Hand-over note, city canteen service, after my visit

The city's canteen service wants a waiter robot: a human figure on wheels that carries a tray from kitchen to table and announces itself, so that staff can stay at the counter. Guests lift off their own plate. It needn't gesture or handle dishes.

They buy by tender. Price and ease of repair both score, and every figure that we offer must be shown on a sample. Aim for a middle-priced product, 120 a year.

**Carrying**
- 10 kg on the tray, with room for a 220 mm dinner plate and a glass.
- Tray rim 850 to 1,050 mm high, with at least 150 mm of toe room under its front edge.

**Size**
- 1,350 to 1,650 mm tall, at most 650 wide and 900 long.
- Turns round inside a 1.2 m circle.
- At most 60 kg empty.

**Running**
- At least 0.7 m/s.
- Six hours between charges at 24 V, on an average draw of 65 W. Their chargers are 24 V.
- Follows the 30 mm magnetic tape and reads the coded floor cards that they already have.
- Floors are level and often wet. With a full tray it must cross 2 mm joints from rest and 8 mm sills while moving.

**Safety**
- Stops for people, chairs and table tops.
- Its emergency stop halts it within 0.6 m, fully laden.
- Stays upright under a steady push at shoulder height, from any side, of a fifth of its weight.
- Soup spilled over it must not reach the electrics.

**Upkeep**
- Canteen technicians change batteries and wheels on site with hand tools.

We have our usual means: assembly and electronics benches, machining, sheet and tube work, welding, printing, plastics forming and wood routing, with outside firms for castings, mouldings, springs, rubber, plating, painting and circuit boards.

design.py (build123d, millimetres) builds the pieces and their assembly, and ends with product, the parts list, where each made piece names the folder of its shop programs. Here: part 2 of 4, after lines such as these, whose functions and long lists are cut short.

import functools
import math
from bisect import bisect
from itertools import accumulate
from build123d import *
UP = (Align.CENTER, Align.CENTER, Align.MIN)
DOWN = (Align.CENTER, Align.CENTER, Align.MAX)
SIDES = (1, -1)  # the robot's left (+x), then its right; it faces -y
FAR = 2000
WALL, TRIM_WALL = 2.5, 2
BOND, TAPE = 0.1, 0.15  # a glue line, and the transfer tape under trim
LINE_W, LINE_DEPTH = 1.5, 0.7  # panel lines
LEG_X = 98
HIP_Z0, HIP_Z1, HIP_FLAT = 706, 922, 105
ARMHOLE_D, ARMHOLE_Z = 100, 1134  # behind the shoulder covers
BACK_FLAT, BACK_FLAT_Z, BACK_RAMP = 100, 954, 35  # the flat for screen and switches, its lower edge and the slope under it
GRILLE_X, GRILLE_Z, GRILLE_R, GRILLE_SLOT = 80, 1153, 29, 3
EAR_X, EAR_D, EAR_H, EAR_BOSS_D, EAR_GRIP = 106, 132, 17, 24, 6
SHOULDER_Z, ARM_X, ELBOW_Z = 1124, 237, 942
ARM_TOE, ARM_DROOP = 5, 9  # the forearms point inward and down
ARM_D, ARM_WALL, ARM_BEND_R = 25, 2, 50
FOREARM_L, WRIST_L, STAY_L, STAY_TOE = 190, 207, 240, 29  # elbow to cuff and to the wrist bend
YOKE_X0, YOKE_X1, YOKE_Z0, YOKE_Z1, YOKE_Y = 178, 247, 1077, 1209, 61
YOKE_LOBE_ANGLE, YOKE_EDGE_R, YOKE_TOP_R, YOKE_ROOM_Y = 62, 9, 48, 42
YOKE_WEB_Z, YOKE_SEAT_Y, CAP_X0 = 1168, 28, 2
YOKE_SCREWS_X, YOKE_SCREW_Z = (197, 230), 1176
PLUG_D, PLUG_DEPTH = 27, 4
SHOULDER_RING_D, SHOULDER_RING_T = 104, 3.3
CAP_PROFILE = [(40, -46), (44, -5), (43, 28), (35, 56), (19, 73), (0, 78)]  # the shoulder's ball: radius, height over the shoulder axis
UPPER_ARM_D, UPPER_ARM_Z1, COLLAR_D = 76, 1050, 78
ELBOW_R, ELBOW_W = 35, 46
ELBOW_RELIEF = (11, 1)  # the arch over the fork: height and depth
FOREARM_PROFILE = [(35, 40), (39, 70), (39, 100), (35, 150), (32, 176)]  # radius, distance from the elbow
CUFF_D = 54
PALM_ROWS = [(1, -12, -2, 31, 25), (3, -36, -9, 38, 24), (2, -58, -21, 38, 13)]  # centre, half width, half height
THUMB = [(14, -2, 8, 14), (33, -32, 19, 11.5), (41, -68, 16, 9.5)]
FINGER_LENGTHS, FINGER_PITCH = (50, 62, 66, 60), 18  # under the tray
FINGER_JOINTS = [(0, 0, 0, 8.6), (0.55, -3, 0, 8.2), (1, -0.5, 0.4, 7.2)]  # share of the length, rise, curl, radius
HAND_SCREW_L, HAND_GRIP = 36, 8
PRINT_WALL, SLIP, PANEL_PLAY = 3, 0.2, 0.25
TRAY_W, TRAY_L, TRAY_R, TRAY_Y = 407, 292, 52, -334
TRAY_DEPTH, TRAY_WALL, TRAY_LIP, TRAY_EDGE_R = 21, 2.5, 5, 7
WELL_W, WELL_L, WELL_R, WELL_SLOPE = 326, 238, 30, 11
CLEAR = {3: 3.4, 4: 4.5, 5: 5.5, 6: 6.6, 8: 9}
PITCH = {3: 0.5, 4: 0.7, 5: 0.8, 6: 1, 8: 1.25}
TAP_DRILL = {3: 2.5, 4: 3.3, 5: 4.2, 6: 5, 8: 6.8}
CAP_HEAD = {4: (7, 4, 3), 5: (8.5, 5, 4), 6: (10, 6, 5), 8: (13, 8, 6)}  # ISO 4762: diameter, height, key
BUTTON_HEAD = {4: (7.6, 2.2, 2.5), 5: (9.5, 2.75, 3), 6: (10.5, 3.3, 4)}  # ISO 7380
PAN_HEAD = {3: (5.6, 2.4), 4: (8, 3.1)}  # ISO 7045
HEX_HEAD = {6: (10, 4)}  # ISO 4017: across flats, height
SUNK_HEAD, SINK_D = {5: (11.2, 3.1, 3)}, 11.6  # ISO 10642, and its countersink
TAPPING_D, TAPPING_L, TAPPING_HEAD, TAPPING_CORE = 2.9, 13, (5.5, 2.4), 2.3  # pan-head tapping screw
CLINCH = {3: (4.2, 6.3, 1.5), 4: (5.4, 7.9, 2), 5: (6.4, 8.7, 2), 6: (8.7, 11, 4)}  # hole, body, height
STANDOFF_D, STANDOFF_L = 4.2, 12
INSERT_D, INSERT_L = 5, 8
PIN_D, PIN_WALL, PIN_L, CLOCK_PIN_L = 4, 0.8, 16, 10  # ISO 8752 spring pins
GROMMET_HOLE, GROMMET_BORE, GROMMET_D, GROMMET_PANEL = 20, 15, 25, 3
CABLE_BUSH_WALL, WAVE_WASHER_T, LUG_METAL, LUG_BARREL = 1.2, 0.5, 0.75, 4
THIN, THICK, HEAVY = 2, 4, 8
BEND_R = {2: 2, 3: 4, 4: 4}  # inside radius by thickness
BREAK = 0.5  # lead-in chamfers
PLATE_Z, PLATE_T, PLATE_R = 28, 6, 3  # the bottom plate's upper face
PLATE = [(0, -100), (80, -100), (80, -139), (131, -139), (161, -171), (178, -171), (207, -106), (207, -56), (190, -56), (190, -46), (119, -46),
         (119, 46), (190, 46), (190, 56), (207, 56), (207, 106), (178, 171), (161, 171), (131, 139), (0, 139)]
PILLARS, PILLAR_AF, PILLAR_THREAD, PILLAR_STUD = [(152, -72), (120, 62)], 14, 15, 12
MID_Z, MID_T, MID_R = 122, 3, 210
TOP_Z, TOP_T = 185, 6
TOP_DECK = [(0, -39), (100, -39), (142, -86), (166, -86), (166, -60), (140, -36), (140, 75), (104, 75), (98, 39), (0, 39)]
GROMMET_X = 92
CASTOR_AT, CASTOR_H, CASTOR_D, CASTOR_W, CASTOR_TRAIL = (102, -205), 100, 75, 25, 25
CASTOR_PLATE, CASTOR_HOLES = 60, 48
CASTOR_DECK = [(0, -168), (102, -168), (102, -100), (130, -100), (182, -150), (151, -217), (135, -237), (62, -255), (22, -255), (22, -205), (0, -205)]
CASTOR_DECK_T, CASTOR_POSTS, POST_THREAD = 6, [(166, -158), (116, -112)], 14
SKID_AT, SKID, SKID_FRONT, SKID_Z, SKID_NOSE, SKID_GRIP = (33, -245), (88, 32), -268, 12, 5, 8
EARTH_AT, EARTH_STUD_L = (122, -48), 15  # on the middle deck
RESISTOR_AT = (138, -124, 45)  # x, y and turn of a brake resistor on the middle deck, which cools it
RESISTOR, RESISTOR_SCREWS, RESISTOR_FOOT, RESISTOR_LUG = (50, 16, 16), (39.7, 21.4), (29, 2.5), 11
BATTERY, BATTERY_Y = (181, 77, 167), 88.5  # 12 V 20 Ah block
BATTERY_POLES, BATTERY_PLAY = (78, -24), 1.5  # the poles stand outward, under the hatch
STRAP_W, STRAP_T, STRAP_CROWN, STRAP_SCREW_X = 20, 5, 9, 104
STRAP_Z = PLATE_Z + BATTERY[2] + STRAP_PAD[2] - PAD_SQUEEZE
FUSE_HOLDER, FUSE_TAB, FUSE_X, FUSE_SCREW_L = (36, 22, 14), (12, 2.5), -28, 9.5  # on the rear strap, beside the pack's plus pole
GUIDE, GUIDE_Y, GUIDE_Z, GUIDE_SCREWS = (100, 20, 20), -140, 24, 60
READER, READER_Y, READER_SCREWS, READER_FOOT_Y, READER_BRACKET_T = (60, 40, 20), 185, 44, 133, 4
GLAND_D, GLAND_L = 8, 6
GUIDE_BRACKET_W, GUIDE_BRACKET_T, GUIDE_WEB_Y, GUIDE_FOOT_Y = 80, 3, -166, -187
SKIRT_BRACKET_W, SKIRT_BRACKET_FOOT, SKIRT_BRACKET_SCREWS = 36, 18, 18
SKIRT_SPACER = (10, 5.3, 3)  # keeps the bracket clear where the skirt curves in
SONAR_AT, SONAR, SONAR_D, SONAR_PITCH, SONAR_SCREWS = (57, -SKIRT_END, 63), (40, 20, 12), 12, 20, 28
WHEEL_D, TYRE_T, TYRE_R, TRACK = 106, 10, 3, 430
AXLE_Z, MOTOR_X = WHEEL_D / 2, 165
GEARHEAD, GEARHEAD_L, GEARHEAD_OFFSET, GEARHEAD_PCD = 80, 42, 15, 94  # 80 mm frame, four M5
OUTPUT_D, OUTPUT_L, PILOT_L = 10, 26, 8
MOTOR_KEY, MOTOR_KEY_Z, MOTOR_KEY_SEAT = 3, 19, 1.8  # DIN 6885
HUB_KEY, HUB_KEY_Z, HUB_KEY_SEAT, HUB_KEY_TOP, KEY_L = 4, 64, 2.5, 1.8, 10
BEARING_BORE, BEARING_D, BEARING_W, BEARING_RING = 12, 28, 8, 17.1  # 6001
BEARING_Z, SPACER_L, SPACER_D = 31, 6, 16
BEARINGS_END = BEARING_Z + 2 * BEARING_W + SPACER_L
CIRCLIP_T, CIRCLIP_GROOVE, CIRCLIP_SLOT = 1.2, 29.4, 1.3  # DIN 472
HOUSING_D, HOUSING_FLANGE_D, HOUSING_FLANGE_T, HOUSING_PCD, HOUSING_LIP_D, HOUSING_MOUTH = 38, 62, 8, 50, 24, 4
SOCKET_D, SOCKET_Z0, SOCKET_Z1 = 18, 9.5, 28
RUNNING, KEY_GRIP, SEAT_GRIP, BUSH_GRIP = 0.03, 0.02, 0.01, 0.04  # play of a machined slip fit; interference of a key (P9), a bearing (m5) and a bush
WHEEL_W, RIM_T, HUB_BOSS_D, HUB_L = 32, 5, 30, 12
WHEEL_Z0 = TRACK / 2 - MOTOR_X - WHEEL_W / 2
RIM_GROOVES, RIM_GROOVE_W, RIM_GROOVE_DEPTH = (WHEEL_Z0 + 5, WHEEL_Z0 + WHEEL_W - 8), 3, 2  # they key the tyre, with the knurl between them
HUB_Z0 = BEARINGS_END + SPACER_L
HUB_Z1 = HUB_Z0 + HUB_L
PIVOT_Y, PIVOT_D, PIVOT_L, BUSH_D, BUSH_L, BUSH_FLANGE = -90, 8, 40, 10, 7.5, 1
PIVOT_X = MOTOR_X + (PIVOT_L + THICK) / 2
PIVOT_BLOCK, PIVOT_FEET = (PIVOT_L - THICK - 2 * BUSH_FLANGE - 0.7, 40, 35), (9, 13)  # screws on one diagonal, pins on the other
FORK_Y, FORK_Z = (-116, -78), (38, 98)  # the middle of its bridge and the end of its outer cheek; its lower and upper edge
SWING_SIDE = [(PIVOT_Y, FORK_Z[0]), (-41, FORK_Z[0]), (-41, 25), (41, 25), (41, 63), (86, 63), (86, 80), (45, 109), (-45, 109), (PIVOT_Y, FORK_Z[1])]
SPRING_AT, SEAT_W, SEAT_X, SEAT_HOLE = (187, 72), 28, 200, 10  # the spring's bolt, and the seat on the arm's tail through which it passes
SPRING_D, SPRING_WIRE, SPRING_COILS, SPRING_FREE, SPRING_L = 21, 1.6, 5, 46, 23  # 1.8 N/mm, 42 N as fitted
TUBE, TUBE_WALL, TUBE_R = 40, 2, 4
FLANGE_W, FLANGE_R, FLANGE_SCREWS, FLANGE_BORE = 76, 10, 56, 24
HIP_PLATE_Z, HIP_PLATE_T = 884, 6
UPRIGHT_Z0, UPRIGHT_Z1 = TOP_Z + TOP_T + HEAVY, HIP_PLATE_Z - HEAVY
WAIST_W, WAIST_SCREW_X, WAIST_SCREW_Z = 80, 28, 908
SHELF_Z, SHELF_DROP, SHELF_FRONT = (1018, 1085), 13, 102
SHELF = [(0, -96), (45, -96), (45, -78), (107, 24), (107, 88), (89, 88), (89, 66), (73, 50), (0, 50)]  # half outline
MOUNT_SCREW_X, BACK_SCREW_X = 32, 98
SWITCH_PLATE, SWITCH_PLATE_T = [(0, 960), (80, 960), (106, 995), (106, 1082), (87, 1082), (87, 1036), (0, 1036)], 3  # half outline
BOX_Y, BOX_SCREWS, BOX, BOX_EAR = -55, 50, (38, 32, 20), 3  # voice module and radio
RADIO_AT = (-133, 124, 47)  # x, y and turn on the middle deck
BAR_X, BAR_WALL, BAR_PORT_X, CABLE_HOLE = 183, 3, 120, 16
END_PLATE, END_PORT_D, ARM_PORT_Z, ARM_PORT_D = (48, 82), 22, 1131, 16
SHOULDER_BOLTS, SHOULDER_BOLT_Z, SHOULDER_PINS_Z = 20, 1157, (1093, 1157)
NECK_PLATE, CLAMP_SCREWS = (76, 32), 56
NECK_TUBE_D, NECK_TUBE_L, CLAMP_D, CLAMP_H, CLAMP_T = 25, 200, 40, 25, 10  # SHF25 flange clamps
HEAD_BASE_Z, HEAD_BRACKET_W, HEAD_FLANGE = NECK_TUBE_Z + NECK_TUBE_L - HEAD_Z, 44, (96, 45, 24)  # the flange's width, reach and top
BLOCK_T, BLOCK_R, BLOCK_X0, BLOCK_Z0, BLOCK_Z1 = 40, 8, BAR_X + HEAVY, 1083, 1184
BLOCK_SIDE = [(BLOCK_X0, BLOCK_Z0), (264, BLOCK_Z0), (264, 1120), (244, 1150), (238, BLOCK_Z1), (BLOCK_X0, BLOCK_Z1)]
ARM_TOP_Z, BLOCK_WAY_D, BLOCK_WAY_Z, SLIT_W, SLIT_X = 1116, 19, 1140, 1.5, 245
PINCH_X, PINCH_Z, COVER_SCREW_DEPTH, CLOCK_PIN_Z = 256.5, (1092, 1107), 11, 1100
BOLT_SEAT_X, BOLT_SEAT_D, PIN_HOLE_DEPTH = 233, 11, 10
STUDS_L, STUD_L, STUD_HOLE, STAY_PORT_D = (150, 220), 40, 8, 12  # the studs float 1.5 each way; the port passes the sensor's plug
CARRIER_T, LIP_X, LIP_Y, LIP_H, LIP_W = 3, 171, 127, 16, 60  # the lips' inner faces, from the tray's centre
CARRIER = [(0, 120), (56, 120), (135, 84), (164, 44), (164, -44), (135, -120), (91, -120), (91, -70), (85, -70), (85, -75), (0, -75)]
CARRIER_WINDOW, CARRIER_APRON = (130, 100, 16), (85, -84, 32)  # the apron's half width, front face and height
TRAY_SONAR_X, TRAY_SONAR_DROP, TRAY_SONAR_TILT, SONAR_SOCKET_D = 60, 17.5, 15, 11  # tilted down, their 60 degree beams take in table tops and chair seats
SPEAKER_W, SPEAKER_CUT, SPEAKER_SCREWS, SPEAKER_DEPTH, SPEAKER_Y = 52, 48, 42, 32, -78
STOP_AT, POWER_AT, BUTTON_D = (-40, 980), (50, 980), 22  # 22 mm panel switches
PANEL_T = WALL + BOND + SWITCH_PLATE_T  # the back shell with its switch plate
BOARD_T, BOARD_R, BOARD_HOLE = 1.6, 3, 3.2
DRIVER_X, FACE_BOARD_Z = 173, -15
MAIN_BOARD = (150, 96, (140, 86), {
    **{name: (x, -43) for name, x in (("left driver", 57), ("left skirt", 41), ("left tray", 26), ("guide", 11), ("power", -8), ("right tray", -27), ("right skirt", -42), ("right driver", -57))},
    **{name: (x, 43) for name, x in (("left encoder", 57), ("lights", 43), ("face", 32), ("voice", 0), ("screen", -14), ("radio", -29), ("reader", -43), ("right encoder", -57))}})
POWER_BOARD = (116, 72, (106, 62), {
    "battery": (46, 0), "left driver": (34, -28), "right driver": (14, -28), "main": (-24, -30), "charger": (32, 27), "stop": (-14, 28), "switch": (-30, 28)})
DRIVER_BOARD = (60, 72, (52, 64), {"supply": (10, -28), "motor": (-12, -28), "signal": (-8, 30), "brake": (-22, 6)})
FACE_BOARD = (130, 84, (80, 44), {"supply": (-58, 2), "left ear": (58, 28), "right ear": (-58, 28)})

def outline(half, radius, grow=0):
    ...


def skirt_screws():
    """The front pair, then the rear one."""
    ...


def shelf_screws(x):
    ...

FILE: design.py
# ---- Arms
def shoulder_side(inset=0):
    """The shoulder cover seen from the side, about the shoulder axis."""
    with BuildSketch() as sketch:
        with Locations((0, YOKE_Z1 - SHOULDER_Z - inset)):
            RectangleRounded(2 * (YOKE_Y - inset), FAR, YOKE_TOP_R - inset, align=(Align.CENTER, Align.MAX))
    return sketch.sketch


def make_shoulder_cover():
    """Origin: where the arm tube crosses the shoulder axis."""
    x0, x1, r, z1 = YOKE_X0 - ARM_X, YOKE_X1 - ARM_X, SHOULDER_Z - YOKE_Z0, YOKE_Z1 - SHOULDER_Z
    screws = [(x - ARM_X, YOKE_SCREW_Z - SHOULDER_Z) for x in YOKE_SCREWS_X]
    with BuildPart() as cover:
        with BuildSketch(Plane.XZ) as front:
            with BuildLine():
                lobe = CenterArc((0, 0), r, -90, 90 + YOKE_LOBE_ANGLE)
                Polyline(lobe @ 1, (x1 - 1, z1 + 5), (x0, z1 + 5), (x0, -r), lobe @ 0)
            make_face()
            fillet(front.vertices().sort_by(Axis.X)[-1], YOKE_EDGE_R)
        extrude(amount=YOKE_Y, both=True)
        fillet([e for e in cover.faces().filter_by(Axis.Y).edges() if e.center().X > x0 + 1 and e.center().Z < z1], YOKE_EDGE_R)
        extrude(Plane.YZ * shoulder_side(), FAR, both=True, mode=Mode.INTERSECT)
        with Locations((x0 + PRINT_WALL, 0, YOKE_WEB_Z - SHOULDER_Z)):
            Box(FAR, 2 * YOKE_ROOM_Y, FAR, align=(Align.MIN, Align.CENTER, Align.MAX), mode=Mode.SUBTRACT)
            Box(FAR, TUBE + 4 * SLIP, FAR, align=DOWN, mode=Mode.SUBTRACT)
        with Locations((x0 + PRINT_WALL, 0, BLOCK_Z1 - SHOULDER_Z + SLIP)):
            Box(FAR, BLOCK_T + SLIP, FAR, align=(Align.MIN, Align.CENTER, Align.MAX), mode=Mode.SUBTRACT)
        with BuildSketch(Plane.YZ):
            add(shoulder_side(PRINT_WALL + 1))
            Rectangle(2 * YOKE_ROOM_Y, FAR, mode=Mode.INTERSECT)
        extrude(amount=FAR, mode=Mode.SUBTRACT)
        for s in SIDES:
            with BuildSketch(Plane.XZ.offset(s * YOKE_Y)):
                Circle(PLUG_D / 2 + BOND)
            extrude(amount=-s * PLUG_DEPTH, mode=Mode.SUBTRACT)
            with BuildSketch(Plane.XZ.offset(s * YOKE_SEAT_Y)):
                with Locations(*screws):
                    Circle(CAP_HEAD[4][0] / 2 + 0.5)
            extrude(amount=s * FAR, mode=Mode.SUBTRACT)
        with BuildSketch(Plane.XZ):
            with Locations(*screws):
                Circle(CLEAR[4] / 2)
        extrude(amount=FAR, both=True, mode=Mode.SUBTRACT)
    return cover.part


def ball_body(inset):
    with BuildPart() as body:
        with BuildSketch(Plane.XZ):
            with BuildLine():
                side = Spline(*[(r - inset * r / CAP_PROFILE[2][0], z - inset * max(z, 0) / CAP_PROFILE[-1][1]) for r, z in CAP_PROFILE], tangents=((0.15, 1), (-1, 0)))
                Polyline(side @ 1, (0, CAP_PROFILE[0][1]), side @ 0)
            make_face()
        revolve(axis=Axis.Z)
        Box(FAR, 2 * (YOKE_ROOM_Y - BOND - inset), FAR, mode=Mode.INTERSECT)
    return body.part


def make_shoulder_ball():
    with BuildPart() as ball:
        add(ball_body(0))
        add(ball_body(PRINT_WALL), mode=Mode.SUBTRACT)
        split(bisect_by=Plane.YZ.offset(CAP_X0))
    return ball.part


def make_shoulder_plug():
    with BuildPart() as plug:
        Cylinder(PLUG_D / 2, PLUG_DEPTH + 1, align=UP)
        fillet(plug.edges().sort_by(Axis.Z)[-1], 1)
    return plug.part


def make_shoulder_ring():
    """It closes the gap between the torso and a shoulder cover, and drops over the bar with the cover. Origin: its middle, on the cover."""
    with BuildPart() as disc:
        Cylinder(SHOULDER_RING_D / 2, SHOULDER_RING_T, align=UP)
        fillet(disc.edges().sort_by(Axis.Z)[-1], 1.5)
        with Locations((0, SHOULDER_Z - ARMHOLE_Z + TUBE)):
            Box(TUBE + 4 * SLIP, FAR, FAR, align=(Align.CENTER, Align.MAX, Align.CENTER), mode=Mode.SUBTRACT)
    return disc.part


def make_arm_collar():
    """Origin: its lower face."""
    height = YOKE_Z0 - UPPER_ARM_Z1 - SLIP
    with BuildPart() as collar:
        Cylinder(COLLAR_D / 2, height, align=UP)
        chamfer(collar.edges().filter_by(GeomType.CIRCLE), 1)
        with Locations((0, 0, PRINT_WALL)):
            Cylinder(COLLAR_D / 2 - PRINT_WALL, height, align=UP, mode=Mode.SUBTRACT)
        Cylinder(ARM_D / 2 + PRINT_WALL, height / 2, align=UP)
        Hole(ARM_D / 2 + SLIP)
        with GridLocations(0, COLLAR_D, 1, 2):  # its seams
            Box(LINE_W, 2 * LINE_DEPTH, height, align=UP, mode=Mode.SUBTRACT)
    return collar.part


def make_upper_arm():
    """Origin: the elbow."""
    r, top, fork = UPPER_ARM_D / 2, UPPER_ARM_Z1 - ELBOW_Z, ELBOW_R + 4
    with BuildPart() as relief:
        with BuildSketch(Plane.XZ):
            with Locations((0, fork)):
                Ellipse(ELBOW_W / 2, ELBOW_RELIEF[0])
        extrude(amount=FAR)
        Cylinder(r - ELBOW_RELIEF[1], FAR, mode=Mode.SUBTRACT)
    with BuildPart() as arm:
        with Locations((0, 0, top)):
            Cylinder(r, top + r, align=DOWN)
        with BuildSketch(Plane.XZ):
            with Locations((0, 0)):
                RectangleRounded(ELBOW_W + 4 * SLIP, 2 * fork, 6)
        extrude(amount=FAR, both=True, mode=Mode.SUBTRACT)
        fillet(arm.edges().filter_by(Axis.Z).filter_by_position(Axis.Z, -r, r), 1)
        with BuildSketch(Plane.YZ):
            Circle(ELBOW_R)
            Rectangle(FAR, FAR, align=(Align.CENTER, Align.MIN))
        extrude(amount=FAR, both=True, mode=Mode.INTERSECT)
        with BuildSketch(Plane.XZ):
            Polygon((0, fork / 2), (ELBOW_W / 2 - 3, fork / 2), (r - PRINT_WALL, fork + 4), (r - PRINT_WALL, top - PRINT_WALL), (ARM_D / 2 + PRINT_WALL, top - PRINT_WALL),
                    (ARM_D / 2 + PRINT_WALL, top / 2), (ARM_D / 2 + SLIP, top / 2), (ARM_D / 2 + SLIP, top), (0, top), align=None)
        revolve(axis=Axis.Z, mode=Mode.SUBTRACT)
        with Locations((0, 0, fork)), GridLocations(0, UPPER_ARM_D, 1, 2):  # its seams run on from the collar's
            Box(LINE_W, 2 * LINE_DEPTH, top, align=UP, mode=Mode.SUBTRACT)
        add(relief.part, mode=Mode.SUBTRACT)
    return arm.part


def forearm_half(keep):
    """Origin: the elbow; the forearm runs along -y."""
    (r0, start), (r1, end), bore = FOREARM_PROFILE[0], FOREARM_PROFILE[-1], ARM_D / 2 + SLIP
    with BuildPart() as forearm:
        with BuildSketch():
            with BuildLine():
                Spline(*[(r, -y) for r, y in FOREARM_PROFILE])
                Polyline((r1, -end), (r1 - 2, -end - 2), (CUFF_D / 2, -end - 2), (CUFF_D / 2, -FOREARM_L), (0, -FOREARM_L), (0, 2 - start), (r0 - 3, 2 - start), (r0, -start))
            make_face()
        revolve(axis=Axis.Y)
        with BuildSketch(Plane.YZ):
            Circle(ELBOW_R)
            Rectangle(start, ELBOW_W - 2, align=(Align.MAX, Align.CENTER))
        extrude(amount=ELBOW_W / 2, both=True)
        with BuildSketch():
            with BuildLine():
                room = Spline(*[(r - PRINT_WALL, -min(max(y, start + 3 * PRINT_WALL), end - PRINT_WALL)) for r, y in FOREARM_PROFILE])
                Polyline(room @ 1, (bore, (room @ 1).Y), (bore, -FOREARM_L), (0, -FOREARM_L), (0, 2 - start), (bore, 2 - start), (bore, (room @ 0).Y), room @ 0)
            make_face()
        revolve(axis=Axis.Y, mode=Mode.SUBTRACT)
        with BuildSketch(Plane.YZ):
            Circle(ELBOW_R - PRINT_WALL)
            Rectangle(start + 2, 2 * bore + 6, align=(Align.MAX, Align.CENTER))
            Rectangle(2 * bore + 10, FAR, rotation=-ARM_DROOP, align=(Align.CENTER, Align.MIN))
        extrude(amount=bore + 1, both=True, mode=Mode.SUBTRACT)
        split(bisect_by=Plane.XY, keep=keep)
    return forearm.part


def make_forearm_top():
    return forearm_half(Keep.TOP)


def make_forearm_bottom():
    return forearm_half(Keep.BOTTOM)


def elbow_at(side):
    return Pos(side * ARM_X, 0, ELBOW_Z) * Rot(0, 0, -side * ARM_TOE)


def forearm_at(side):
    return elbow_at(side) * Rot(ARM_DROOP, 0, 0)


def wrist_at(side):
    """The wrist bend of the arm tube; the stay runs on along -y."""
    return Pos((forearm_at(side) * Pos(0, -WRIST_L, 0)).position) * Rot(0, 0, -side * STAY_TOE)


def digit(joints):
    """A finger through its joints (x, y, z, radius)."""
    with BuildPart() as finger:
        for *at, r in joints:
            with Locations(tuple(at)):
                Sphere(r, rotation=(70, 0, 0))
        for (*a, ra), (*b, rb) in zip(joints, joints[1:]):
            with Locations(Plane(tuple(a), z_dir=Vector(*b) - Vector(*a))):
                Cone(ra - 0.5, rb - 0.5, math.dist(a, b), align=UP)
    return finger.part


@functools.cache
def make_left_hand():
    cuff = Plane(wrist_at(1).inverse() * forearm_at(1) * Pos(0, -FOREARM_L - SLIP, 0) * Rot(90, 0, 0))
    with BuildPart() as hand:
        with BuildSketch(cuff):
            Ellipse(CUFF_D / 2 - 2, CUFF_D / 2 - 3)
        for x, y, z, half_w, half_h in PALM_ROWS:
            with BuildSketch(Plane.XZ.offset(-y)):
                with Locations((x, z)):
                    Ellipse(half_w, half_h)
        loft()
        add(digit(THUMB))
        for k, length in enumerate(FINGER_LENGTHS):
            x = PALM_ROWS[-1][0] + (k - 1.5) * FINGER_PITCH
            add(digit([(x - curl * k, PALM_ROWS[-1][1] + 2 - share * length, PALM_ROWS[-1][2] + rise, r) for share, rise, curl, r in FINGER_JOINTS]))
        Cylinder(ARM_D / 2 + SLIP, FAR, rotation=(90, 0, 0), mode=Mode.SUBTRACT)
        with Locations((0, 3 - HAND_SCREW_L, 0)):  # the tube leaves the palm in an open channel
            Box(ARM_D + SLIP, FAR, FAR, align=(Align.CENTER, Align.MAX, Align.MIN), mode=Mode.SUBTRACT)
        with Locations(cuff):
            Cone(ARM_D / 2 + 3.5, ARM_D / 2 + 0.5, WRIST_L - FOREARM_L + 3, align=UP, mode=Mode.SUBTRACT)
        with Locations(Pos(0, 4, 0) * Rot(90, 0, 0)):
            Cone(ARM_D / 2 + 3.5, ARM_D / 2, 20, align=UP, mode=Mode.SUBTRACT)
        with Locations((0, -HAND_SCREW_L, -ARM_D / 2 - HAND_GRIP)):
            Cylinder(4, FAR, align=DOWN, mode=Mode.SUBTRACT)
            Cylinder(CLEAR[3] / 2, 2 * HAND_GRIP, align=UP, mode=Mode.SUBTRACT)
    return hand.part


def make_right_hand():
    with BuildPart() as hand:
        add(mirror(make_left_hand(), Plane.YZ, mode=Mode.PRIVATE))
    return hand.part


def tray_body(inset):
    """All that lies under the tray's upper face, lowered by inset. z = 0: under the floor."""
    top, slope = TRAY_WALL + TRAY_DEPTH - inset, math.atan2(WELL_SLOPE, TRAY_DEPTH)
    lip, well = inset * math.tan(math.radians(22.5)) + TRAY_LIP, WELL_SLOPE + inset * math.tan(math.pi / 4 - slope / 2)
    with BuildPart() as body:
        with BuildSketch(Plane.XY.offset(top)):
            RectangleRounded(TRAY_W - 2 * lip, TRAY_L - 2 * lip, TRAY_R - lip)
        with BuildSketch(Plane.XY.offset(top - TRAY_DEPTH - TRAY_LIP)):
            RectangleRounded(*[size + n * (TRAY_DEPTH + TRAY_LIP - lip) for size, n in ((TRAY_W, 2), (TRAY_L, 2), (TRAY_R, 1))])
        loft(ruled=True)
        with BuildSketch(Plane.XY.offset(top)):
            RectangleRounded(WELL_W + 2 * well, WELL_L + 2 * well, WELL_R + well)
        with BuildSketch(Plane.XY.offset(top - TRAY_DEPTH)):
            RectangleRounded(WELL_W + 2 * (well - WELL_SLOPE), WELL_L + 2 * (well - WELL_SLOPE), WELL_R + well - WELL_SLOPE)
        loft(ruled=True, mode=Mode.SUBTRACT)
        fillet(body.edges().filter_by_position(Axis.Z, top - 0.1, top + 0.1).filter_by(lambda e: e.bounding_box().size.Z < 0.1), TRAY_EDGE_R - inset)
        fillet(body.edges().filter_by_position(Axis.Z, top - TRAY_DEPTH - 0.1, top - TRAY_DEPTH + 0.1), TRAY_EDGE_R + inset)
    return body.part


def tray_outline():
    return RectangleRounded(TRAY_W, TRAY_L, TRAY_R, mode=Mode.PRIVATE)


def make_tray():
    rim = tray_outline()
    with BuildPart() as tray:
        add(tray_body(0))
        extrude(rim, FAR, mode=Mode.INTERSECT)
        add(tray_body(TRAY_WALL), mode=Mode.SUBTRACT)
    return tray.part


# ---- Sheet, tube and turned work
def bent(points, t):
    """The section of a bent sheet whose middle runs through the points."""
    with BuildSketch() as sketch:
        with BuildLine():
            FilletPolyline(*points, radius=BEND_R[t] + t / 2)
        trace(line_width=t)
    return sketch.sketch


def hat(foot, side, z0, z1, t):
    """A top hat from the end of its feet, the inside of its walls and the underside of its feet and crown."""
    half = [(foot, z0 + t / 2), (side + t / 2, z0 + t / 2), (side + t / 2, z1 + t / 2)]
    return bent(half + [(-x, z) for x, z in half[::-1]], t)


def turned(profile):
    """A solid turned about z from points (diameter, z)."""
    with BuildPart() as part:
        with BuildSketch(Plane.XZ):
            with BuildLine():
                Polyline(*[(d / 2, z) for d, z in profile], close=True)
            make_face()
        revolve(axis=Axis.Z)
    return part.part


def blind(d, thread):
    """A tapped hole that goes down from z = 0, with the drill's run-out below it."""
    core, floor = TAP_DRILL[d], -thread - 3 * PITCH[d]
    return turned([(0, 0), (d, 0), (d, -thread), (core, -thread), (core, floor), (0, floor - 0.18 * core)])


def four(x, y):
    return [(sx * x, sy * y) for sx in SIDES for sy in SIDES]


def both(points):
    """Points at +x, then their mirror images."""
    return [(s * x, y) for s in SIDES for x, y in points]


def both_ends(points):
    """Points at the front left and their mirror images, then the same turned to the rear."""
    return [(s * x, s * y) for s in SIDES for x, y in both(points)]


def square_tube(length, wall=TUBE_WALL):
    with BuildPart() as tube:
        with BuildSketch():
            RectangleRounded(TUBE, TUBE, TUBE_R)
            RectangleRounded(TUBE - 2 * wall, TUBE - 2 * wall, TUBE_R - wall, mode=Mode.SUBTRACT)
        extrude(amount=length)
    return tube.part


def ring(d, bore, length):
    with BuildPart() as part:
        Cylinder(d / 2, length, align=UP)
        Hole(bore / 2)
    return part.part


def pierced(face, thickness, holes):
    """A plate on z = 0 with round holes, given as (diameter, places)."""
    with BuildPart() as plate:
        with BuildSketch():
            add(face)
            for d, places in holes:
                with Locations(*places):
                    Circle(d / 2, mode=Mode.SUBTRACT)
        extrude(amount=thickness)
    return plate.part


# ---- Chassis
def skirt_seats():
    """Where the skirt's screws enter their brackets."""
    return [place * Pos(0, 0, -WALL - BOND - SKIRT_SPACER[2]) for place in skirt_screws()]


def skirt_brackets():
    """Where each bracket lies under its castor deck, over its screw; x points inward."""
    inside = [Plane(place) for place in skirt_seats()]
    heels = [p.origin + p.y_dir * (CASTOR_H - THIN - p.origin.Z) / p.y_dir.Z for p in inside]
    return [Plane(heel, (-p.z_dir.X, -p.z_dir.Y, 0), (0, 0, 1)).location for p, heel in zip(inside, heels)]


def skirt_bracket_feet():
    return [place * Pos(SKIRT_BRACKET_FOOT, s * SKIRT_BRACKET_SCREWS / 2) for place in skirt_brackets() for s in SIDES]


def plan_of(places):
    return [(place.position.X, place.position.Y) for place in places]


def pivot_feet(diagonal):
    """The blocks' screws (1) or pins (-1)."""
    return [(side * PIVOT_X + s * PIVOT_FEET[0], PIVOT_Y + s * diagonal * PIVOT_FEET[1]) for side in SIDES for s in SIDES]


def guide_feet():
    return both([(GUIDE_SCREWS / 2, GUIDE_FOOT_Y)])


def reader_feet():
    return both([(READER_SCREWS / 2, READER_FOOT_Y)])


def make_bottom_plate():
    return pierced(outline(PLATE, PLATE_R), PLATE_T, [
        (CLEAR[6], both(PILLARS) + both_ends(CASTOR_POSTS)), (CLEAR[5], pivot_feet(1)), (PIN_D, pivot_feet(-1)), (4, reader_feet()), (6, both([SPRING_AT]))])


def castor_holes(x, y):
    return [(x + u, y + v) for u, v in four(CASTOR_HOLES / 2, CASTOR_HOLES / 2)]


def make_castor_deck():
    return pierced(outline(CASTOR_DECK, 6), CASTOR_DECK_T, [
        (CLEAR[6], both([*CASTOR_POSTS, SKID_AT])), (6, both(castor_holes(*CASTOR_AT))), (5, plan_of(skirt_bracket_feet()[:4])), (4, guide_feet())])


def make_skid():
    """Origin: on its sole, under the body's axis. Its sloped nose rides up an edge."""
    with BuildPart() as skid:
        with BuildSketch():
            with Locations((0, SKID_FRONT)):
                Rectangle(*SKID, align=(Align.CENTER, Align.MIN))
        extrude(amount=PLATE_Z - SKID_Z)
        chamfer(skid.edges().group_by(Axis.Z)[0].sort_by(Axis.Y)[0], SKID_NOSE)
        fillet(skid.edges().filter_by(Axis.Z).group_by(Axis.Y)[-1], SKID_NOSE)
        with Locations(*[Plane((x, y, 0), z_dir=(0, 0, -1)) for x, y in both([SKID_AT])]):
            CounterBoreHole(CLEAR[6] / 2, BOLT_SEAT_D / 2, PLATE_Z - SKID_Z - SKID_GRIP)
    return skid.part


def make_guide_bracket():
    """Not magnetic, and its screws are stainless. It hangs from the front castor deck, and also stops the front battery."""
    t, toe = GUIDE_BRACKET_T, BATTERY_Y + BATTERY[1] / 2 + BATTERY_PLAY
    low, high = GUIDE_Z + GUIDE[2] + t / 2, CASTOR_H - t / 2
    with BuildPart() as bracket:
        extrude(Plane.YZ * bent([(-toe, low), (GUIDE_WEB_Y, low), (GUIDE_WEB_Y, high), (GUIDE_FOOT_Y - 9, high)], t), GUIDE_BRACKET_W / 2, both=True)
        with Locations(*guide_feet(), *both([(GUIDE_SCREWS / 2, GUIDE_Y)])):
            Hole(CLEAR[4] / 2, FAR)
    return bracket.part


def make_reader_bracket():
    """Plastic: it holds the reader's coil over 20 mm clear of all metal, and stops the rear battery."""
    t, toe, top, end = READER_BRACKET_T, BATTERY_Y + BATTERY[1] / 2 + BATTERY_PLAY, GUIDE_Z + READER[2], READER_Y + READER[1] / 2
    wall = READER_FOOT_Y + 5.5
    with BuildPart() as bracket:
        with BuildSketch(Plane.YZ):
            Polygon((toe, PLATE_Z), (wall + t, PLATE_Z), (wall + 3 * t, top), (end, top), (end, top + t), (wall, top + t), (wall, PLATE_Z + t), (toe, PLATE_Z + t), align=None)
        extrude(amount=READER[0] / 2, both=True)
        with Locations(*reader_feet(), *both([(READER_SCREWS / 2, READER_Y)])):
            Hole(CLEAR[4] / 2, FAR)
        with Locations((0, READER_Y)):
            Hole(GLAND_D / 2 + 2, FAR)
    return bracket.part


def make_battery_strap():
    """Plastic, so that a spanner on a pole can't short the battery to the chassis."""
    side, deck, foot = BATTERY[0] / 2 + BATTERY_PLAY, MID_Z + MID_T, STRAP_SCREW_X + 8
    half = [(0, STRAP_Z), (side, STRAP_Z), (side, deck), (foot, deck), (foot, deck + STRAP_T), (side + STRAP_T, deck + STRAP_T), (side + STRAP_T, STRAP_Z + STRAP_CROWN), (0, STRAP_Z + STRAP_CROWN)]
    with BuildPart() as strap:
        extrude(Plane.XZ * outline(half, 1.5), STRAP_W / 2, both=True)
        with GridLocations(2 * STRAP_SCREW_X, 0, 2, 1):
            Hole(CLEAR[5] / 2, FAR)
        with Locations((FUSE_X, 0)):
            Hole(TAPPING_CORE / 2, FAR)
    return strap.part


def make_skirt_bracket():
    screw = Plane(skirt_brackets()[0].inverse() * skirt_seats()[0] * Pos(0, 0, -THIN / 2))
    toe, heel = screw.origin - screw.y_dir * 8, screw.origin - screw.y_dir * (screw.origin.Z - THIN / 2) / screw.y_dir.Z
    with BuildPart() as bracket:
        extrude(Plane.XZ * bent([(toe.X, toe.Z), (heel.X, heel.Z), (SKIRT_BRACKET_FOOT + 9, heel.Z)], THIN), SKIRT_BRACKET_W / 2, both=True)
        with Locations((SKIRT_BRACKET_FOOT, 0)), GridLocations(0, SKIRT_BRACKET_SCREWS, 1, 2):
            Hole(CLEAR[5] / 2, FAR)
        with Locations(screw):
            Cylinder(CLINCH[5][0] / 2, 2 * THIN, mode=Mode.SUBTRACT)
    return bracket.part


def pillar(length, stud, thread=PILLAR_THREAD):
    with BuildPart() as part:
        with BuildSketch():
            RegularPolygon(PILLAR_AF / 2, 6, major_radius=False)
        extrude(amount=length)
        with Locations((0, 0, length)):
            add(blind(6, thread), mode=Mode.SUBTRACT)
        if stud:
            add(turned(pillar_stud()))
        else:
            add(blind(6, thread), rotation=(180, 0, 0), mode=Mode.SUBTRACT)
    return part.part


def pillar_stud():
    return [(0, -PILLAR_STUD), (4.6, -PILLAR_STUD), (6, 0.7 - PILLAR_STUD), (6, -2), (4.5, -2), (4.5, 0), (0, 0)]


def make_lower_pillar():
    return pillar(MID_Z - PLATE_Z, False)


def make_castor_post():
    return pillar(CASTOR_H - PLATE_Z, False, POST_THREAD)


def make_upper_pillar():
    return pillar(TOP_Z - MID_Z - MID_T, True)


def board_screws(board, x=0):
    return [(x + u, v) for u, v in four(board[2][0] / 2, board[2][1] / 2)]


def deck_standoffs():
    return board_screws(MAIN_BOARD) + [p for s in SIDES for p in board_screws(DRIVER_BOARD, s * DRIVER_X)]


def radio_at():
    return Pos(*RADIO_AT[:2], MID_Z + MID_T) * Rot(0, 0, RADIO_AT[2])


def radio_screws():
    return [tuple((radio_at() * Pos(s * BOX_SCREWS / 2, 0)).position)[:2] for s in SIDES]


def resistors_at():
    x, y, turn = RESISTOR_AT
    return [Pos(s * x, y, MID_Z + MID_T) * Rot(0, 0, s * turn) for s in SIDES]


def resistor_feet():
    return [(s * RESISTOR_SCREWS[0] / 2, s * RESISTOR_SCREWS[1] / 2) for s in SIDES]


def resistor_screws():
    return plan_of([place * Pos(x, y) for place in resistors_at() for x, y in resistor_feet()])


def make_middle_deck():
    with BuildSketch() as plan:
        Circle(MID_R)
        with GridLocations(0, 2 * (BATTERY_Y - BATTERY[1] / 2 - BATTERY_PLAY) + FAR, 1, 2):
            Rectangle(BATTERY[0] + 2 * BATTERY_PLAY + 1, FAR, mode=Mode.SUBTRACT)
        fillet(plan.vertices(), 2)
    return pierced(plan.sketch, MID_T, [
        (CLEAR[6], both(PILLARS)), (5, [EARTH_AT]), (GROMMET_HOLE, [(s * GROMMET_X, 0) for s in SIDES]),
        (CLINCH[5][0], four(STRAP_SCREW_X, BATTERY_Y)), (CLINCH[4][0], radio_screws()), (CLINCH[3][0], resistor_screws()), (STANDOFF_D, deck_standoffs())])


def flange_screws():
    return [(s * LEG_X + x, y) for s in SIDES for x, y in four(FLANGE_SCREWS / 2, FLANGE_SCREWS / 2)]


def leg_holes(d):
    return [(d, flange_screws()), (FLANGE_BORE, [(s * LEG_X, 0) for s in SIDES])]


def make_top_deck():
    return pierced(outline(TOP_DECK, 6), TOP_T, leg_holes(CLINCH[6][0]) + [(CLEAR[6], both(PILLARS)), (STANDOFF_D, board_screws(POWER_BOARD))])


# ---- Drive units
def axle_at(side):
    """The gearhead's face on the axle; z points out and y up."""
    return Plane((side * MOTOR_X, 0, AXLE_Z), (0, side, 0), (side, 0, 0)).location


def on_circle(pcd, y=0):
    return [(u, y + v) for u, v in four(pcd / math.sqrt(8), pcd / math.sqrt(8))]


def housing_screws(side):
    """On the arm's inner face, where the gearhead covers them."""
    return [axle_at(side) * Pos(x, y) * Rot(180, 0, 0) for x, y in on_circle(HOUSING_PCD)]

@functools.cache
def make_left_swing_arm():
    cheek, outer, tail = MOTOR_X + THICK / 2, MOTOR_X + PIVOT_L + THICK / 2, SWING_SIDE[5]
    with BuildPart() as arm:
        with BuildSketch(Plane.YZ.offset(MOTOR_X)) as side:
            Polygon(*SWING_SIDE, align=None)
            fillet([v for v in side.vertices() if math.dist((v.X, v.Y), tail) > 1 and v.X > PIVOT_Y + 1], THICK)
        extrude(amount=THICK)
        extrude(Plane.XY.offset(FORK_Z[0]) * bent([(cheek, PIVOT_Y), (cheek, FORK_Y[0]), (outer, FORK_Y[0]), (outer, FORK_Y[1])], THICK), FORK_Z[1] - FORK_Z[0], dir=(0, 0, 1))
        extrude(Plane.XZ.offset(-SPRING_AT[1]) * bent([(cheek, tail[1]), (cheek, AXLE_Z), (SEAT_X, AXLE_Z)], THICK), SEAT_W / 2, both=True)
        with Locations(SPRING_AT):
            Hole(SEAT_HOLE / 2, FAR)
        with BuildSketch(Plane(axle_at(1))):
            Circle(BEARING_D / 2 + SLIP)
            for d, places in ((CLEAR[5], on_circle(GEARHEAD_PCD, GEARHEAD_OFFSET)), (6.2, [(PIVOT_Y, 0)])):
                with Locations(*places):
                    Circle(d / 2)
        extrude(amount=THICK, mode=Mode.SUBTRACT)
        with Locations(*housing_screws(1)):
            CounterSinkHole(CLEAR[5] / 2, SINK_D / 2, THICK, 90)
        with Locations(axle_at(1) * Pos(PIVOT_Y, 0, PIVOT_L)):
            Cylinder((PIVOT_D + 0.1) / 2, 2 * THICK, mode=Mode.SUBTRACT)
    return arm.part


def make_right_swing_arm():
    with BuildPart() as arm:
        add(mirror(make_left_swing_arm(), Plane.YZ, mode=Mode.PRIVATE))
    return arm.part


def make_wheel_spring():
    return ring(SPRING_D, SPRING_D - 2 * SPRING_WIRE, SPRING_L)


def make_pivot_block():
    with BuildPart() as block:
        Box(*PIVOT_BLOCK, align=UP)
        with Locations((0, 0, AXLE_Z - PLATE_Z)):
            Cylinder(BUSH_D / 2, FAR, rotation=(0, 90, 0), mode=Mode.SUBTRACT)
        chamfer(block.edges().filter_by(GeomType.CIRCLE), BREAK)
        x, y = PIVOT_FEET
        with Locations((x, y), (-x, -y)):
            add(blind(5, 12), rotation=(180, 0, 0), mode=Mode.SUBTRACT)
        with Locations((x, -y), (-x, y)):  # right through, so that the pins can be punched out
            Hole(PIN_D / 2, FAR)
    return block.part


def housing_profile():
    """Outside from the mouth to the flange, and inside from the flange to the mouth, where the bearings and their circlip go in."""
    end, flange, c = BEARINGS_END + HOUSING_MOUTH, THICK + HOUSING_FLANGE_T, BREAK
    outside = [(HOUSING_D - 2 * c, end), (HOUSING_D, end - c), (HOUSING_D, flange), (HOUSING_FLANGE_D - 2 * c, flange), (HOUSING_FLANGE_D, flange - c), (HOUSING_FLANGE_D, THICK)]
    pilot = [(BEARING_D + 2 * c, THICK), (BEARING_D, THICK + c), (BEARING_D, PILOT_L + 1), (HOUSING_LIP_D, PILOT_L + 1)]
    return outside, [*pilot, (HOUSING_LIP_D, BEARING_Z), (BEARING_D, BEARING_Z), (BEARING_D, end - c), (BEARING_D + 2 * c, end)]


def make_bearing_housing():
    outside, inside = housing_profile()
    with BuildPart() as housing:
        add(turned(outside + inside))
        with Locations((0, 0, BEARINGS_END)):
            Cylinder(CIRCLIP_GROOVE / 2, CIRCLIP_SLOT, align=UP, mode=Mode.SUBTRACT)
        with Locations(*on_circle(HOUSING_PCD)):
            Hole(5 / 2, FAR)
    return housing.part


def shaft_profile():
    """Outside, from the wheel's end to the socket."""
    end, seat, c = HUB_Z1 - 0.5, BEARING_BORE - RUNNING, BREAK
    return [(seat - 2 * c, end), (seat, end - c), (seat, BEARINGS_END + 1), (BEARING_BORE + SEAT_GRIP, BEARINGS_END), (BEARING_BORE + SEAT_GRIP, BEARING_Z), (SPACER_D, BEARING_Z),
            (SPACER_D, SOCKET_Z1), (SOCKET_D - 2 * c, SOCKET_Z1), (SOCKET_D, SOCKET_Z1 - c), (SOCKET_D, SOCKET_Z0)]


def keyway(width, floor, z0, z1):
    """The room of a key along z, from `floor` outward along y; z0 and z1 are the ends of its rounds."""
    with BuildPart() as way:
        with BuildSketch(Plane.XZ.offset(-floor)):
            with Locations((0, (z0 + z1) / 2)):
                SlotOverall(z1 - z0, width, rotation=90)
        extrude(amount=-SOCKET_D)
    return way.part


def make_wheel_shaft():
    end, floor = HUB_Z1 - 0.5, OUTPUT_L + 1.5
    with BuildPart() as shaft:
        add(turned([(0, end), *shaft_profile(), (OUTPUT_D + 2 * BREAK, SOCKET_Z0), (OUTPUT_D, SOCKET_Z0 + BREAK), (OUTPUT_D, floor), (0, floor + 0.18 * OUTPUT_D)]))
        with Locations((0, 0, end)):
            add(blind(5, 13), mode=Mode.SUBTRACT)
        add(keyway(MOTOR_KEY + RUNNING, 0, 0, MOTOR_KEY_Z + KEY_L / 2 + 1), mode=Mode.SUBTRACT)
        add(keyway(HUB_KEY, BEARING_BORE / 2 - HUB_KEY_SEAT, HUB_KEY_Z - KEY_L / 2, HUB_KEY_Z + KEY_L / 2), mode=Mode.SUBTRACT)
    return shaft.part


def make_inner_spacer():
    return ring(SPACER_D, BEARING_BORE + 0.1, SPACER_L)


def make_outer_spacer():
    return ring(BEARING_D - 0.1, HOUSING_LIP_D, SPACER_L)


def hub_profile():
    """Outside from the boss to the rim's open edge, and inside from there to the bore."""
    rim, web, c = WHEEL_D - 2 * TYRE_T, WHEEL_Z0 + WHEEL_W, BREAK
    outside = [(HUB_BOSS_D - 2 * c, HUB_Z1), (HUB_BOSS_D, HUB_Z1 - c), (HUB_BOSS_D, web), (rim, web), (rim, WHEEL_Z0)]
    return outside, [(rim - 2 * RIM_T + 2 * c, WHEEL_Z0), (rim - 2 * RIM_T, WHEEL_Z0 + c), (rim - 2 * RIM_T, HUB_Z0), (BEARING_BORE + 2 * c, HUB_Z0), (BEARING_BORE, HUB_Z0 + c), (BEARING_BORE, HUB_Z1)]


def rim_groove():
    rim = WHEEL_D - 2 * TYRE_T
    return ring(rim + 2, rim - 2 * RIM_GROOVE_DEPTH, RIM_GROOVE_W)


def make_wheel_hub():
    outside, inside = hub_profile()
    with BuildPart() as hub:
        add(turned(outside + inside))
        with Locations(*[(0, 0, z) for z in RIM_GROOVES]):
            add(rim_groove(), mode=Mode.SUBTRACT)
        Box(HUB_KEY + RUNNING, BEARING_BORE / 2 + HUB_KEY_TOP, FAR, align=(Align.CENTER, Align.MIN, Align.CENTER), mode=Mode.SUBTRACT)
    return hub.part


def make_tyre():
    """Vulcanised onto the rim over a bonding primer; its ribs lie in the rim's grooves."""
    with BuildPart() as tyre:
        with Locations((0, 0, WHEEL_Z0)):
            Cylinder(WHEEL_D / 2, WHEEL_W, align=UP)
        fillet(tyre.edges().filter_by(GeomType.CIRCLE), TYRE_R)
        Hole(WHEEL_D / 2 - TYRE_T, FAR)
        with Locations(*[(0, 0, z) for z in RIM_GROOVES]):
            add(rim_groove())
    return tyre.part


# ---- Body frame
def make_upright():
    return square_tube(UPRIGHT_Z1 - UPRIGHT_Z0)


def leg_flange(d):
    return pierced(RectangleRounded(FLANGE_W, FLANGE_W, FLANGE_R), HEAVY, [(d, four(FLANGE_SCREWS / 2, FLANGE_SCREWS / 2)), (FLANGE_BORE, [(0, 0)])])


def make_leg_flange():
    return leg_flange(8)


def make_foot_flange():
    """Screwed down from above, through the dome's hole: with the shins off, the figure lifts off whole and frees the base cover."""
    return leg_flange(CLEAR[6])


def make_hip_plate():
    return pierced(RectangleRounded(2 * LEG_X + FLANGE_W, FLANGE_W, FLANGE_R), HIP_PLATE_T, leg_holes(CLEAR[8]) + [(CABLE_HOLE, [(0, 0)])])


def make_waist_strap():
    reach, z = HIP_FLAT - WALL - BOND - THIN / 2, HIP_PLATE_Z - THIN / 2
    with BuildPart() as strap:
        extrude(Plane.YZ * bent([(-reach, WAIST_SCREW_Z + 9), (-reach, z), (reach, z), (reach, WAIST_SCREW_Z + 9)], THIN), WAIST_W / 2, both=True)
        Hole(CABLE_HOLE / 2, FAR)
        with Locations(*[Pos(s * WAIST_SCREW_X, 0, WAIST_SCREW_Z) * Rot(90, 0, 0) for s in SIDES]):
            Hole(CLINCH[4][0] / 2, FAR)
    return strap.part


def make_spine():
    return square_tube(SHOULDER_Z - TUBE / 2 - HIP_PLATE_Z - HIP_PLATE_T)


def make_shelf():
    """Its flanges hang down: one to the chest mount, two to the back shell."""
    front, rear, low = THIN / 2 - SHELF_FRONT, BACK_FLAT - PANEL_T - THIN / 2, -SHELF_DROP - 8
    with BuildPart() as shelf:
        with BuildSketch():
            add(outline(SHELF, 0))
            RectangleRounded(TUBE + 2 * BOND, TUBE + 2 * BOND, TUBE_R, mode=Mode.SUBTRACT)
            with Locations((0, BOX_Y)), GridLocations(BOX_SCREWS, 0, 2, 1):
                Circle(CLINCH[4][0] / 2, mode=Mode.SUBTRACT)
        extrude(amount=THIN)
        extrude(Plane.YZ * bent([(front + 10, THIN / 2), (front, THIN / 2), (front, low)], THIN), SHELF[1][0], both=True)
        for s in SIDES:
            extrude(Plane.YZ.offset(s * BACK_SCREW_X) * bent([(rear - 10, THIN / 2), (rear, THIN / 2), (rear, low)], THIN), SHELF[4][0] - BACK_SCREW_X, both=True)
            for x, d in ((MOUNT_SCREW_X, CLEAR[4]), (BACK_SCREW_X, CLINCH[4][0])):
                with Locations(Pos(s * x, 0, -SHELF_DROP) * Rot(90, 0, 0)):
                    Hole(d / 2, FAR)
    return shelf.part


def make_switch_plate():
    """Behind the back shell, it takes a blow on the stop button to the shelves. Seen from behind, x is reversed."""
    return pierced(outline(SWITCH_PLATE, 4), SWITCH_PLATE_T, [(BUTTON_D + 0.5, [(-x, z) for x, z in (STOP_AT, POWER_AT)]), (CLEAR[4], shelf_screws(BACK_SCREW_X))])


def cable_bush(hole, length):
    """It lines a hole that goes down from z = 0."""
    d, bore = hole - SLIP, hole - SLIP - 2 * CABLE_BUSH_WALL
    return turned([(d, -length), (d, 0), (hole + 3, 0), (hole + 3, 2), (bore + 2, 2), (bore, 1), (bore, -length)])


def make_leg_bush():
    """Its collar is bonded to the top deck or the hip plate; its shank is a free pilot in the leg's flange, which lifts off it."""
    return cable_bush(FLANGE_BORE, HEAVY + TOP_T)


def make_bar_bush():
    return cable_bush(CABLE_HOLE, HEAVY + BAR_WALL)


def make_stay_bush():
    return cable_bush(STAY_PORT_D, ARM_WALL + 1)


def make_shoulder_bar():
    """Cables come in from below and leave by the neck and the ends."""
    with BuildPart() as bar:
        add(Plane.YZ.offset(-BAR_X) * square_tube(2 * BAR_X, BAR_WALL))
        Cylinder(CABLE_HOLE / 2, TUBE, align=UP, mode=Mode.SUBTRACT)
        with GridLocations(2 * BAR_PORT_X, 0, 2, 1):
            Cylinder(CABLE_HOLE / 2, TUBE, align=DOWN, mode=Mode.SUBTRACT)
    return bar.part


def make_end_plate():
    """The welding jig holds the two by their pin holes."""
    bolts, pins = both([(SHOULDER_BOLTS / 2, SHOULDER_BOLT_Z - SHOULDER_Z)]), [(0, z - SHOULDER_Z) for z in SHOULDER_PINS_Z]
    return pierced(RectangleRounded(*END_PLATE, 5), HEAVY, [(6, bolts), (PIN_D, pins), (END_PORT_D, [(0, ARM_PORT_Z - SHOULDER_Z)])])


def make_neck_plate():
    return pierced(RectangleRounded(*NECK_PLATE, 5), HEAVY, [(6, [(s * CLAMP_SCREWS / 2, 0) for s in SIDES]), (CABLE_HOLE, [(0, 0)])])


def make_speaker_bracket():
    """Origin: on the upper shelf, under the body's axis."""
    wall, centre, stem = SPEAKER_Y + THIN / 2, GRILLE_Z - SHELF_Z[1] - THIN, BOX_SCREWS + 20
    with BuildPart() as bracket:
        extrude(Plane.YZ * bent([(BOX_Y + 10, THIN / 2), (wall, THIN / 2), (wall, FAR)], THIN), FAR, both=True)
        with BuildSketch(Plane.XZ) as front:
            Rectangle(stem, 2 * centre)
            with Locations((0, centre)):
                Rectangle(2 * GRILLE_X + SPEAKER_W + 6, SPEAKER_W + 6)
            fillet(front.vertices().filter_by_position(Axis.Y, 1, FAR), 6)
            with Locations((0, centre)), GridLocations(2 * GRILLE_X, 0, 2, 1):
                Circle(SPEAKER_CUT / 2, mode=Mode.SUBTRACT)
                with GridLocations(SPEAKER_SCREWS, SPEAKER_SCREWS, 2, 2):
                    Circle(CLINCH[3][0] / 2, mode=Mode.SUBTRACT)
        extrude(amount=FAR, mode=Mode.INTERSECT)
        with Locations((0, BOX_Y)), GridLocations(BOX_SCREWS, 0, 2, 1):
            Hole(CLEAR[4] / 2, FAR)
    return bracket.part


def make_neck_tube():
    return ring(NECK_TUBE_D, NECK_TUBE_D - 2 * TUBE_WALL, NECK_TUBE_L)


def make_head_bracket():
    """Origin: on the ears' axis. Its legs carry the ears, its front flange the face board."""
    leg, base, (width, reach, top) = EAR_X - THIN / 2, HEAD_BASE_Z + THIN / 2, HEAD_FLANGE
    with BuildPart() as bracket:
        extrude(Plane.XZ * bent([(-leg, EAR_BOSS_D / 2), (-leg, base), (leg, base), (leg, EAR_BOSS_D / 2)], THIN), HEAD_BRACKET_W / 2, both=True)
        fillet(bracket.edges().filter_by(Axis.X).group_by(Axis.Z)[-1], EAR_BOSS_D / 2)
        extrude(Plane.YZ * bent([(0, base), (THIN / 2 - reach, base), (THIN / 2 - reach, top)], THIN), width / 2, both=True)
        Hole(CABLE_HOLE / 2, FAR)
        with GridLocations(CLAMP_SCREWS, 0, 2, 1):
            Hole(CLINCH[6][0] / 2, FAR)
        with Locations(Rot(0, 90, 0)):
            Hole(CLINCH[5][0] / 2, FAR)
        with Locations(*[face_board_at() * Pos(x, y) for x, y in board_screws(FACE_BOARD)]):
            Hole(STANDOFF_D / 2, FAR)
    return bracket.part


def face_board_at():
    return Pos(0, THIN - HEAD_FLANGE[1] - STANDOFF_L, FACE_BOARD_Z) * Rot(90, 0, 0)


def shoulder_bolts():
    return [Pos(BOLT_SEAT_X, s * SHOULDER_BOLTS / 2, SHOULDER_BOLT_Z) * Rot(0, 90, 0) for s in SIDES]


def clock_pin(side):
    """On the arm block's face; z points out."""
    return Pos(side * ARM_X, -side * BLOCK_T / 2, CLOCK_PIN_Z) * Rot(90 * side, 0, 0)


def make_arm_block():
    """It takes the arm tube in a slit bore, and passes the cable on into the shoulder bar. One pin clocks the tube, two set the block level; it is bolted on from outside."""
    with BuildPart() as block:
        with BuildSketch(Plane.XZ) as side:
            Polygon(*BLOCK_SIDE, align=None)
            fillet(side.vertices().sort_by_distance(BLOCK_SIDE[3])[0], BLOCK_R)
        extrude(amount=BLOCK_T / 2, both=True)
        with Locations((ARM_X, 0, 0)):
            add(turned([(0, BLOCK_Z0), (ARM_D + 2 * BREAK, BLOCK_Z0), (ARM_D, BLOCK_Z0 + BREAK), (ARM_D, ARM_TOP_Z), (BLOCK_WAY_D, ARM_TOP_Z), (BLOCK_WAY_D, BLOCK_WAY_Z), (0, BLOCK_WAY_Z)]), mode=Mode.SUBTRACT)
        with Locations(Plane((ARM_X, 0, ARM_PORT_Z), z_dir=(-1, 0, 0))):
            Cylinder(ARM_PORT_D / 2, FAR, align=UP, mode=Mode.SUBTRACT)
        with Locations((SLIT_X, 0, SHOULDER_Z)):
            Box(FAR, SLIT_W, FAR, align=(Align.MIN, Align.CENTER, Align.CENTER), mode=Mode.SUBTRACT)
        with Locations(*shoulder_bolts()):
            Cylinder(BOLT_SEAT_D / 2, FAR, align=UP, mode=Mode.SUBTRACT)
            Hole(CLEAR[6] / 2, FAR)
        with Locations(*[Plane((BLOCK_X0, 0, z), z_dir=(-1, 0, 0)) for z in SHOULDER_PINS_Z]):
            Cylinder(PIN_D / 2, PIN_HOLE_DEPTH, align=DOWN, mode=Mode.SUBTRACT)
        with Locations(clock_pin(1)):
            Cylinder(PIN_D / 2, BLOCK_T / 2, align=DOWN, mode=Mode.SUBTRACT)
        with Locations(*[Plane((x, s * BLOCK_T / 2, YOKE_SCREW_Z), z_dir=(0, s, 0)) for s in SIDES for x in YOKE_SCREWS_X]):
            add(blind(4, COVER_SCREW_DEPTH), mode=Mode.SUBTRACT)
        with Locations(*[Plane((PINCH_X, 0, z), z_dir=(0, -1, 0)) for z in PINCH_Z]):
            Cylinder(CLEAR[6] / 2, FAR, align=UP, mode=Mode.SUBTRACT)
            Hole(6 / 2, FAR)
    return block.part


def arm_corners(side):
    """The arm tube's top, elbow, wrist and end."""
    return [Vector(side * ARM_X, 0, ARM_TOP_Z), elbow_at(side).position, wrist_at(side).position, (wrist_at(side) * Pos(0, -STAY_L)).position]


def stay_port(side):
    """Where the sensor's cable leaves the stay; z points inward."""
    return wrist_at(side) * Pos(0, -sum(STUDS_L) / 2) * Rot(0, -90 * side, 0)


def arm_tube(side):
    with BuildPart() as tube:
        with BuildLine() as path:
            a, b, c, d = arm_corners(side)
            first, second = (FilletPolyline(*run, radius=ARM_BEND_R, mode=Mode.PRIVATE) for run in ((a, b, (b + c) / 2), ((b + c) / 2, c, d)))
            add([first, second])
        with BuildSketch(Plane(a)):
            Circle(ARM_D / 2)
            Circle(ARM_D / 2 - ARM_WALL, mode=Mode.SUBTRACT)
        sweep(path=path.line)
        with Locations(*[wrist_at(side) * Pos(0, -length) for length in STUDS_L]):
            Cylinder(STUD_HOLE / 2, 2 * ARM_D, mode=Mode.SUBTRACT)
        with Locations(clock_pin(side)):
            Cylinder(PIN_D / 2, BLOCK_T / 2, align=DOWN, mode=Mode.SUBTRACT)
        with Locations(wrist_at(side) * Pos(0, -HAND_SCREW_L)):
            Cylinder(TAPPING_CORE / 2, ARM_D, align=DOWN, mode=Mode.SUBTRACT)
        with Locations(stay_port(side)):
            Cylinder(STAY_PORT_D / 2, ARM_D, align=UP, mode=Mode.SUBTRACT)
    return tube.part


def make_left_arm_tube():
    return arm_tube(1)


def make_right_arm_tube():
    return arm_tube(-1)


def carrier_studs():
    """From the tray's centre."""
    places = [(wrist_at(s) * Pos(0, -length)).position for s in SIDES for length in STUDS_L]
    return [(p.X, p.Y - TRAY_Y) for p in places]


def apron_at():
    """The corner of the apron's bend, in the middle of the sheet; the apron hangs along -z."""
    return Pos(0, CARRIER_APRON[1] + CARRIER_T / 2, CARRIER_T / 2) * Rot(TRAY_SONAR_TILT, 0, 0)


def tray_sonars():
    return [apron_at() * Pos(s * TRAY_SONAR_X, -CARRIER_T / 2, -TRAY_SONAR_DROP) * Rot(90, 0, 0) for s in SIDES]


def make_tray_carrier():
    """Origin: its underside, under the tray's centre. Lips locate the tray; the apron carries two sensors."""
    t, (half, face, height) = CARRIER_T, CARRIER_APRON

    def lip(at, way):
        return bent([(at - way * 15, t / 2), (at + way * t / 2, t / 2), (at + way * t / 2, LIP_H)], t)

    (outer, _), (inner, _) = CARRIER[5:7]
    with BuildPart() as carrier:
        with BuildSketch():
            add(outline(CARRIER, 0))
            with Locations((0, CARRIER_WINDOW[2])):
                RectangleRounded(*CARRIER_WINDOW[:2], 20, mode=Mode.SUBTRACT)
            with Locations(*carrier_studs()):
                Circle(5 / 2, mode=Mode.SUBTRACT)
        extrude(amount=t)
        extrude(Plane.YZ * lip(LIP_Y, 1), LIP_W / 2, both=True)
        for s in SIDES:
            extrude(Plane.XZ * lip(s * LIP_X, s), LIP_W / 2, both=True)
            extrude(Plane.YZ.offset(s * (outer + inner) / 2) * lip(-LIP_Y, -1), (outer - inner) / 2, both=True)
        hem = (apron_at() * Pos(0, 0, t / 2 - height)).position
        extrude(Plane.YZ * bent([(face + 15, t / 2), (face + t / 2, t / 2), (hem.Y, hem.Z)], t), half, both=True)
        with Locations(*tray_sonars()):
            Hole(SONAR_SOCKET_D / 2, 2 * t)
            with GridLocations(SONAR_SCREWS, 0, 2, 1):
                Hole(CLEAR[3] / 2, 2 * t)
    return carrier.part


# ---- Circuit boards
def board(sizes):
    return pierced(RectangleRounded(*sizes[:2], BOARD_R), BOARD_T, [(BOARD_HOLE, board_screws(sizes))])


def make_main_board():
    return board(MAIN_BOARD)


def make_power_board():
    return board(POWER_BOARD)


def make_driver_board():
    return board(DRIVER_BOARD)


def make_face_board():
    return board(FACE_BOARD)


# ---- Bought parts
def hexagon(across_flats, z0, z1, bore=0):
    with BuildPart() as part:
        with BuildSketch(Plane.XY.offset(z0)):
            RegularPolygon(across_flats / 2, 6, major_radius=False)
            if bore:
                Circle(bore / 2, mode=Mode.SUBTRACT)
        extrude(amount=z1 - z0)
    return part.part


@functools.cache
def make_screw(standard, d, length):
    head, height, *key = {"ISO4762": CAP_HEAD, "ISO7380": BUTTON_HEAD, "ISO7045": PAN_HEAD}[standard][d]
    with BuildPart() as screw:
        Cylinder(head / 2, height, align=UP)
        fillet(screw.edges().sort_by(Axis.Z)[-1], 0.4 if standard == "ISO4762" else 0.75 * height)
        Cylinder(d / 2, length, align=DOWN)
        with BuildSketch(Plane.XY.offset(height)):
            if key:
                RegularPolygon(key[0] / 2, 6, major_radius=False)
            else:
                with PolarLocations(0, 2, angular_range=180):
                    Rectangle(d, d / 4)
        extrude(amount=-0.6 * height, mode=Mode.SUBTRACT)
    return screw.part


def make_sunk_screw(_, d, length):
    head, height, key = SUNK_HEAD[d]
    with BuildPart() as screw:
        add(turned([(0, 0), (head, 0), (d, -height), (d, -length), (0, -length)]))
        add(hexagon(key, -0.6 * height, 0), mode=Mode.SUBTRACT)
    return screw.part


def make_hex_bolt(_, d, length):
    flats, height = HEX_HEAD[d]
    with BuildPart() as bolt:
        add(hexagon(flats, 0, height))
        Cylinder(d / 2, length, align=DOWN)
    return bolt.part


def make_tapping_screw(length=TAPPING_L):
    head, height = TAPPING_HEAD
    with BuildPart() as screw:
        add(turned([(0, height), (head, height), (head, 0), (TAPPING_D, 0), (TAPPING_D, 0.8 * TAPPING_D - length), (0.6, -length), (0, -length)]))
        fillet(screw.edges().filter_by(GeomType.CIRCLE).sort_by(Axis.Z)[-1], 1)
        with BuildSketch(Plane.XY.offset(height)):
            with PolarLocations(0, 2, angular_range=180):
                Rectangle(TAPPING_D, TAPPING_D / 4)
        extrude(amount=-0.6 * height, mode=Mode.SUBTRACT)
    return screw.part


def make_clinch_nut(d):
    shank, body, height = CLINCH[d]
    return turned([(d, -0.9), (shank, -0.9), (shank, 0), (body, 0), (body, height), (d, height)])


def make_insert():
    return turned([(4, 0), (INSERT_D, 0), (INSERT_D, -INSERT_L), (4, -INSERT_L)])


def make_stud(length):
    return turned([(0, 0), (5, 0), (5, length - 0.6), (3.8, length), (0, length)])
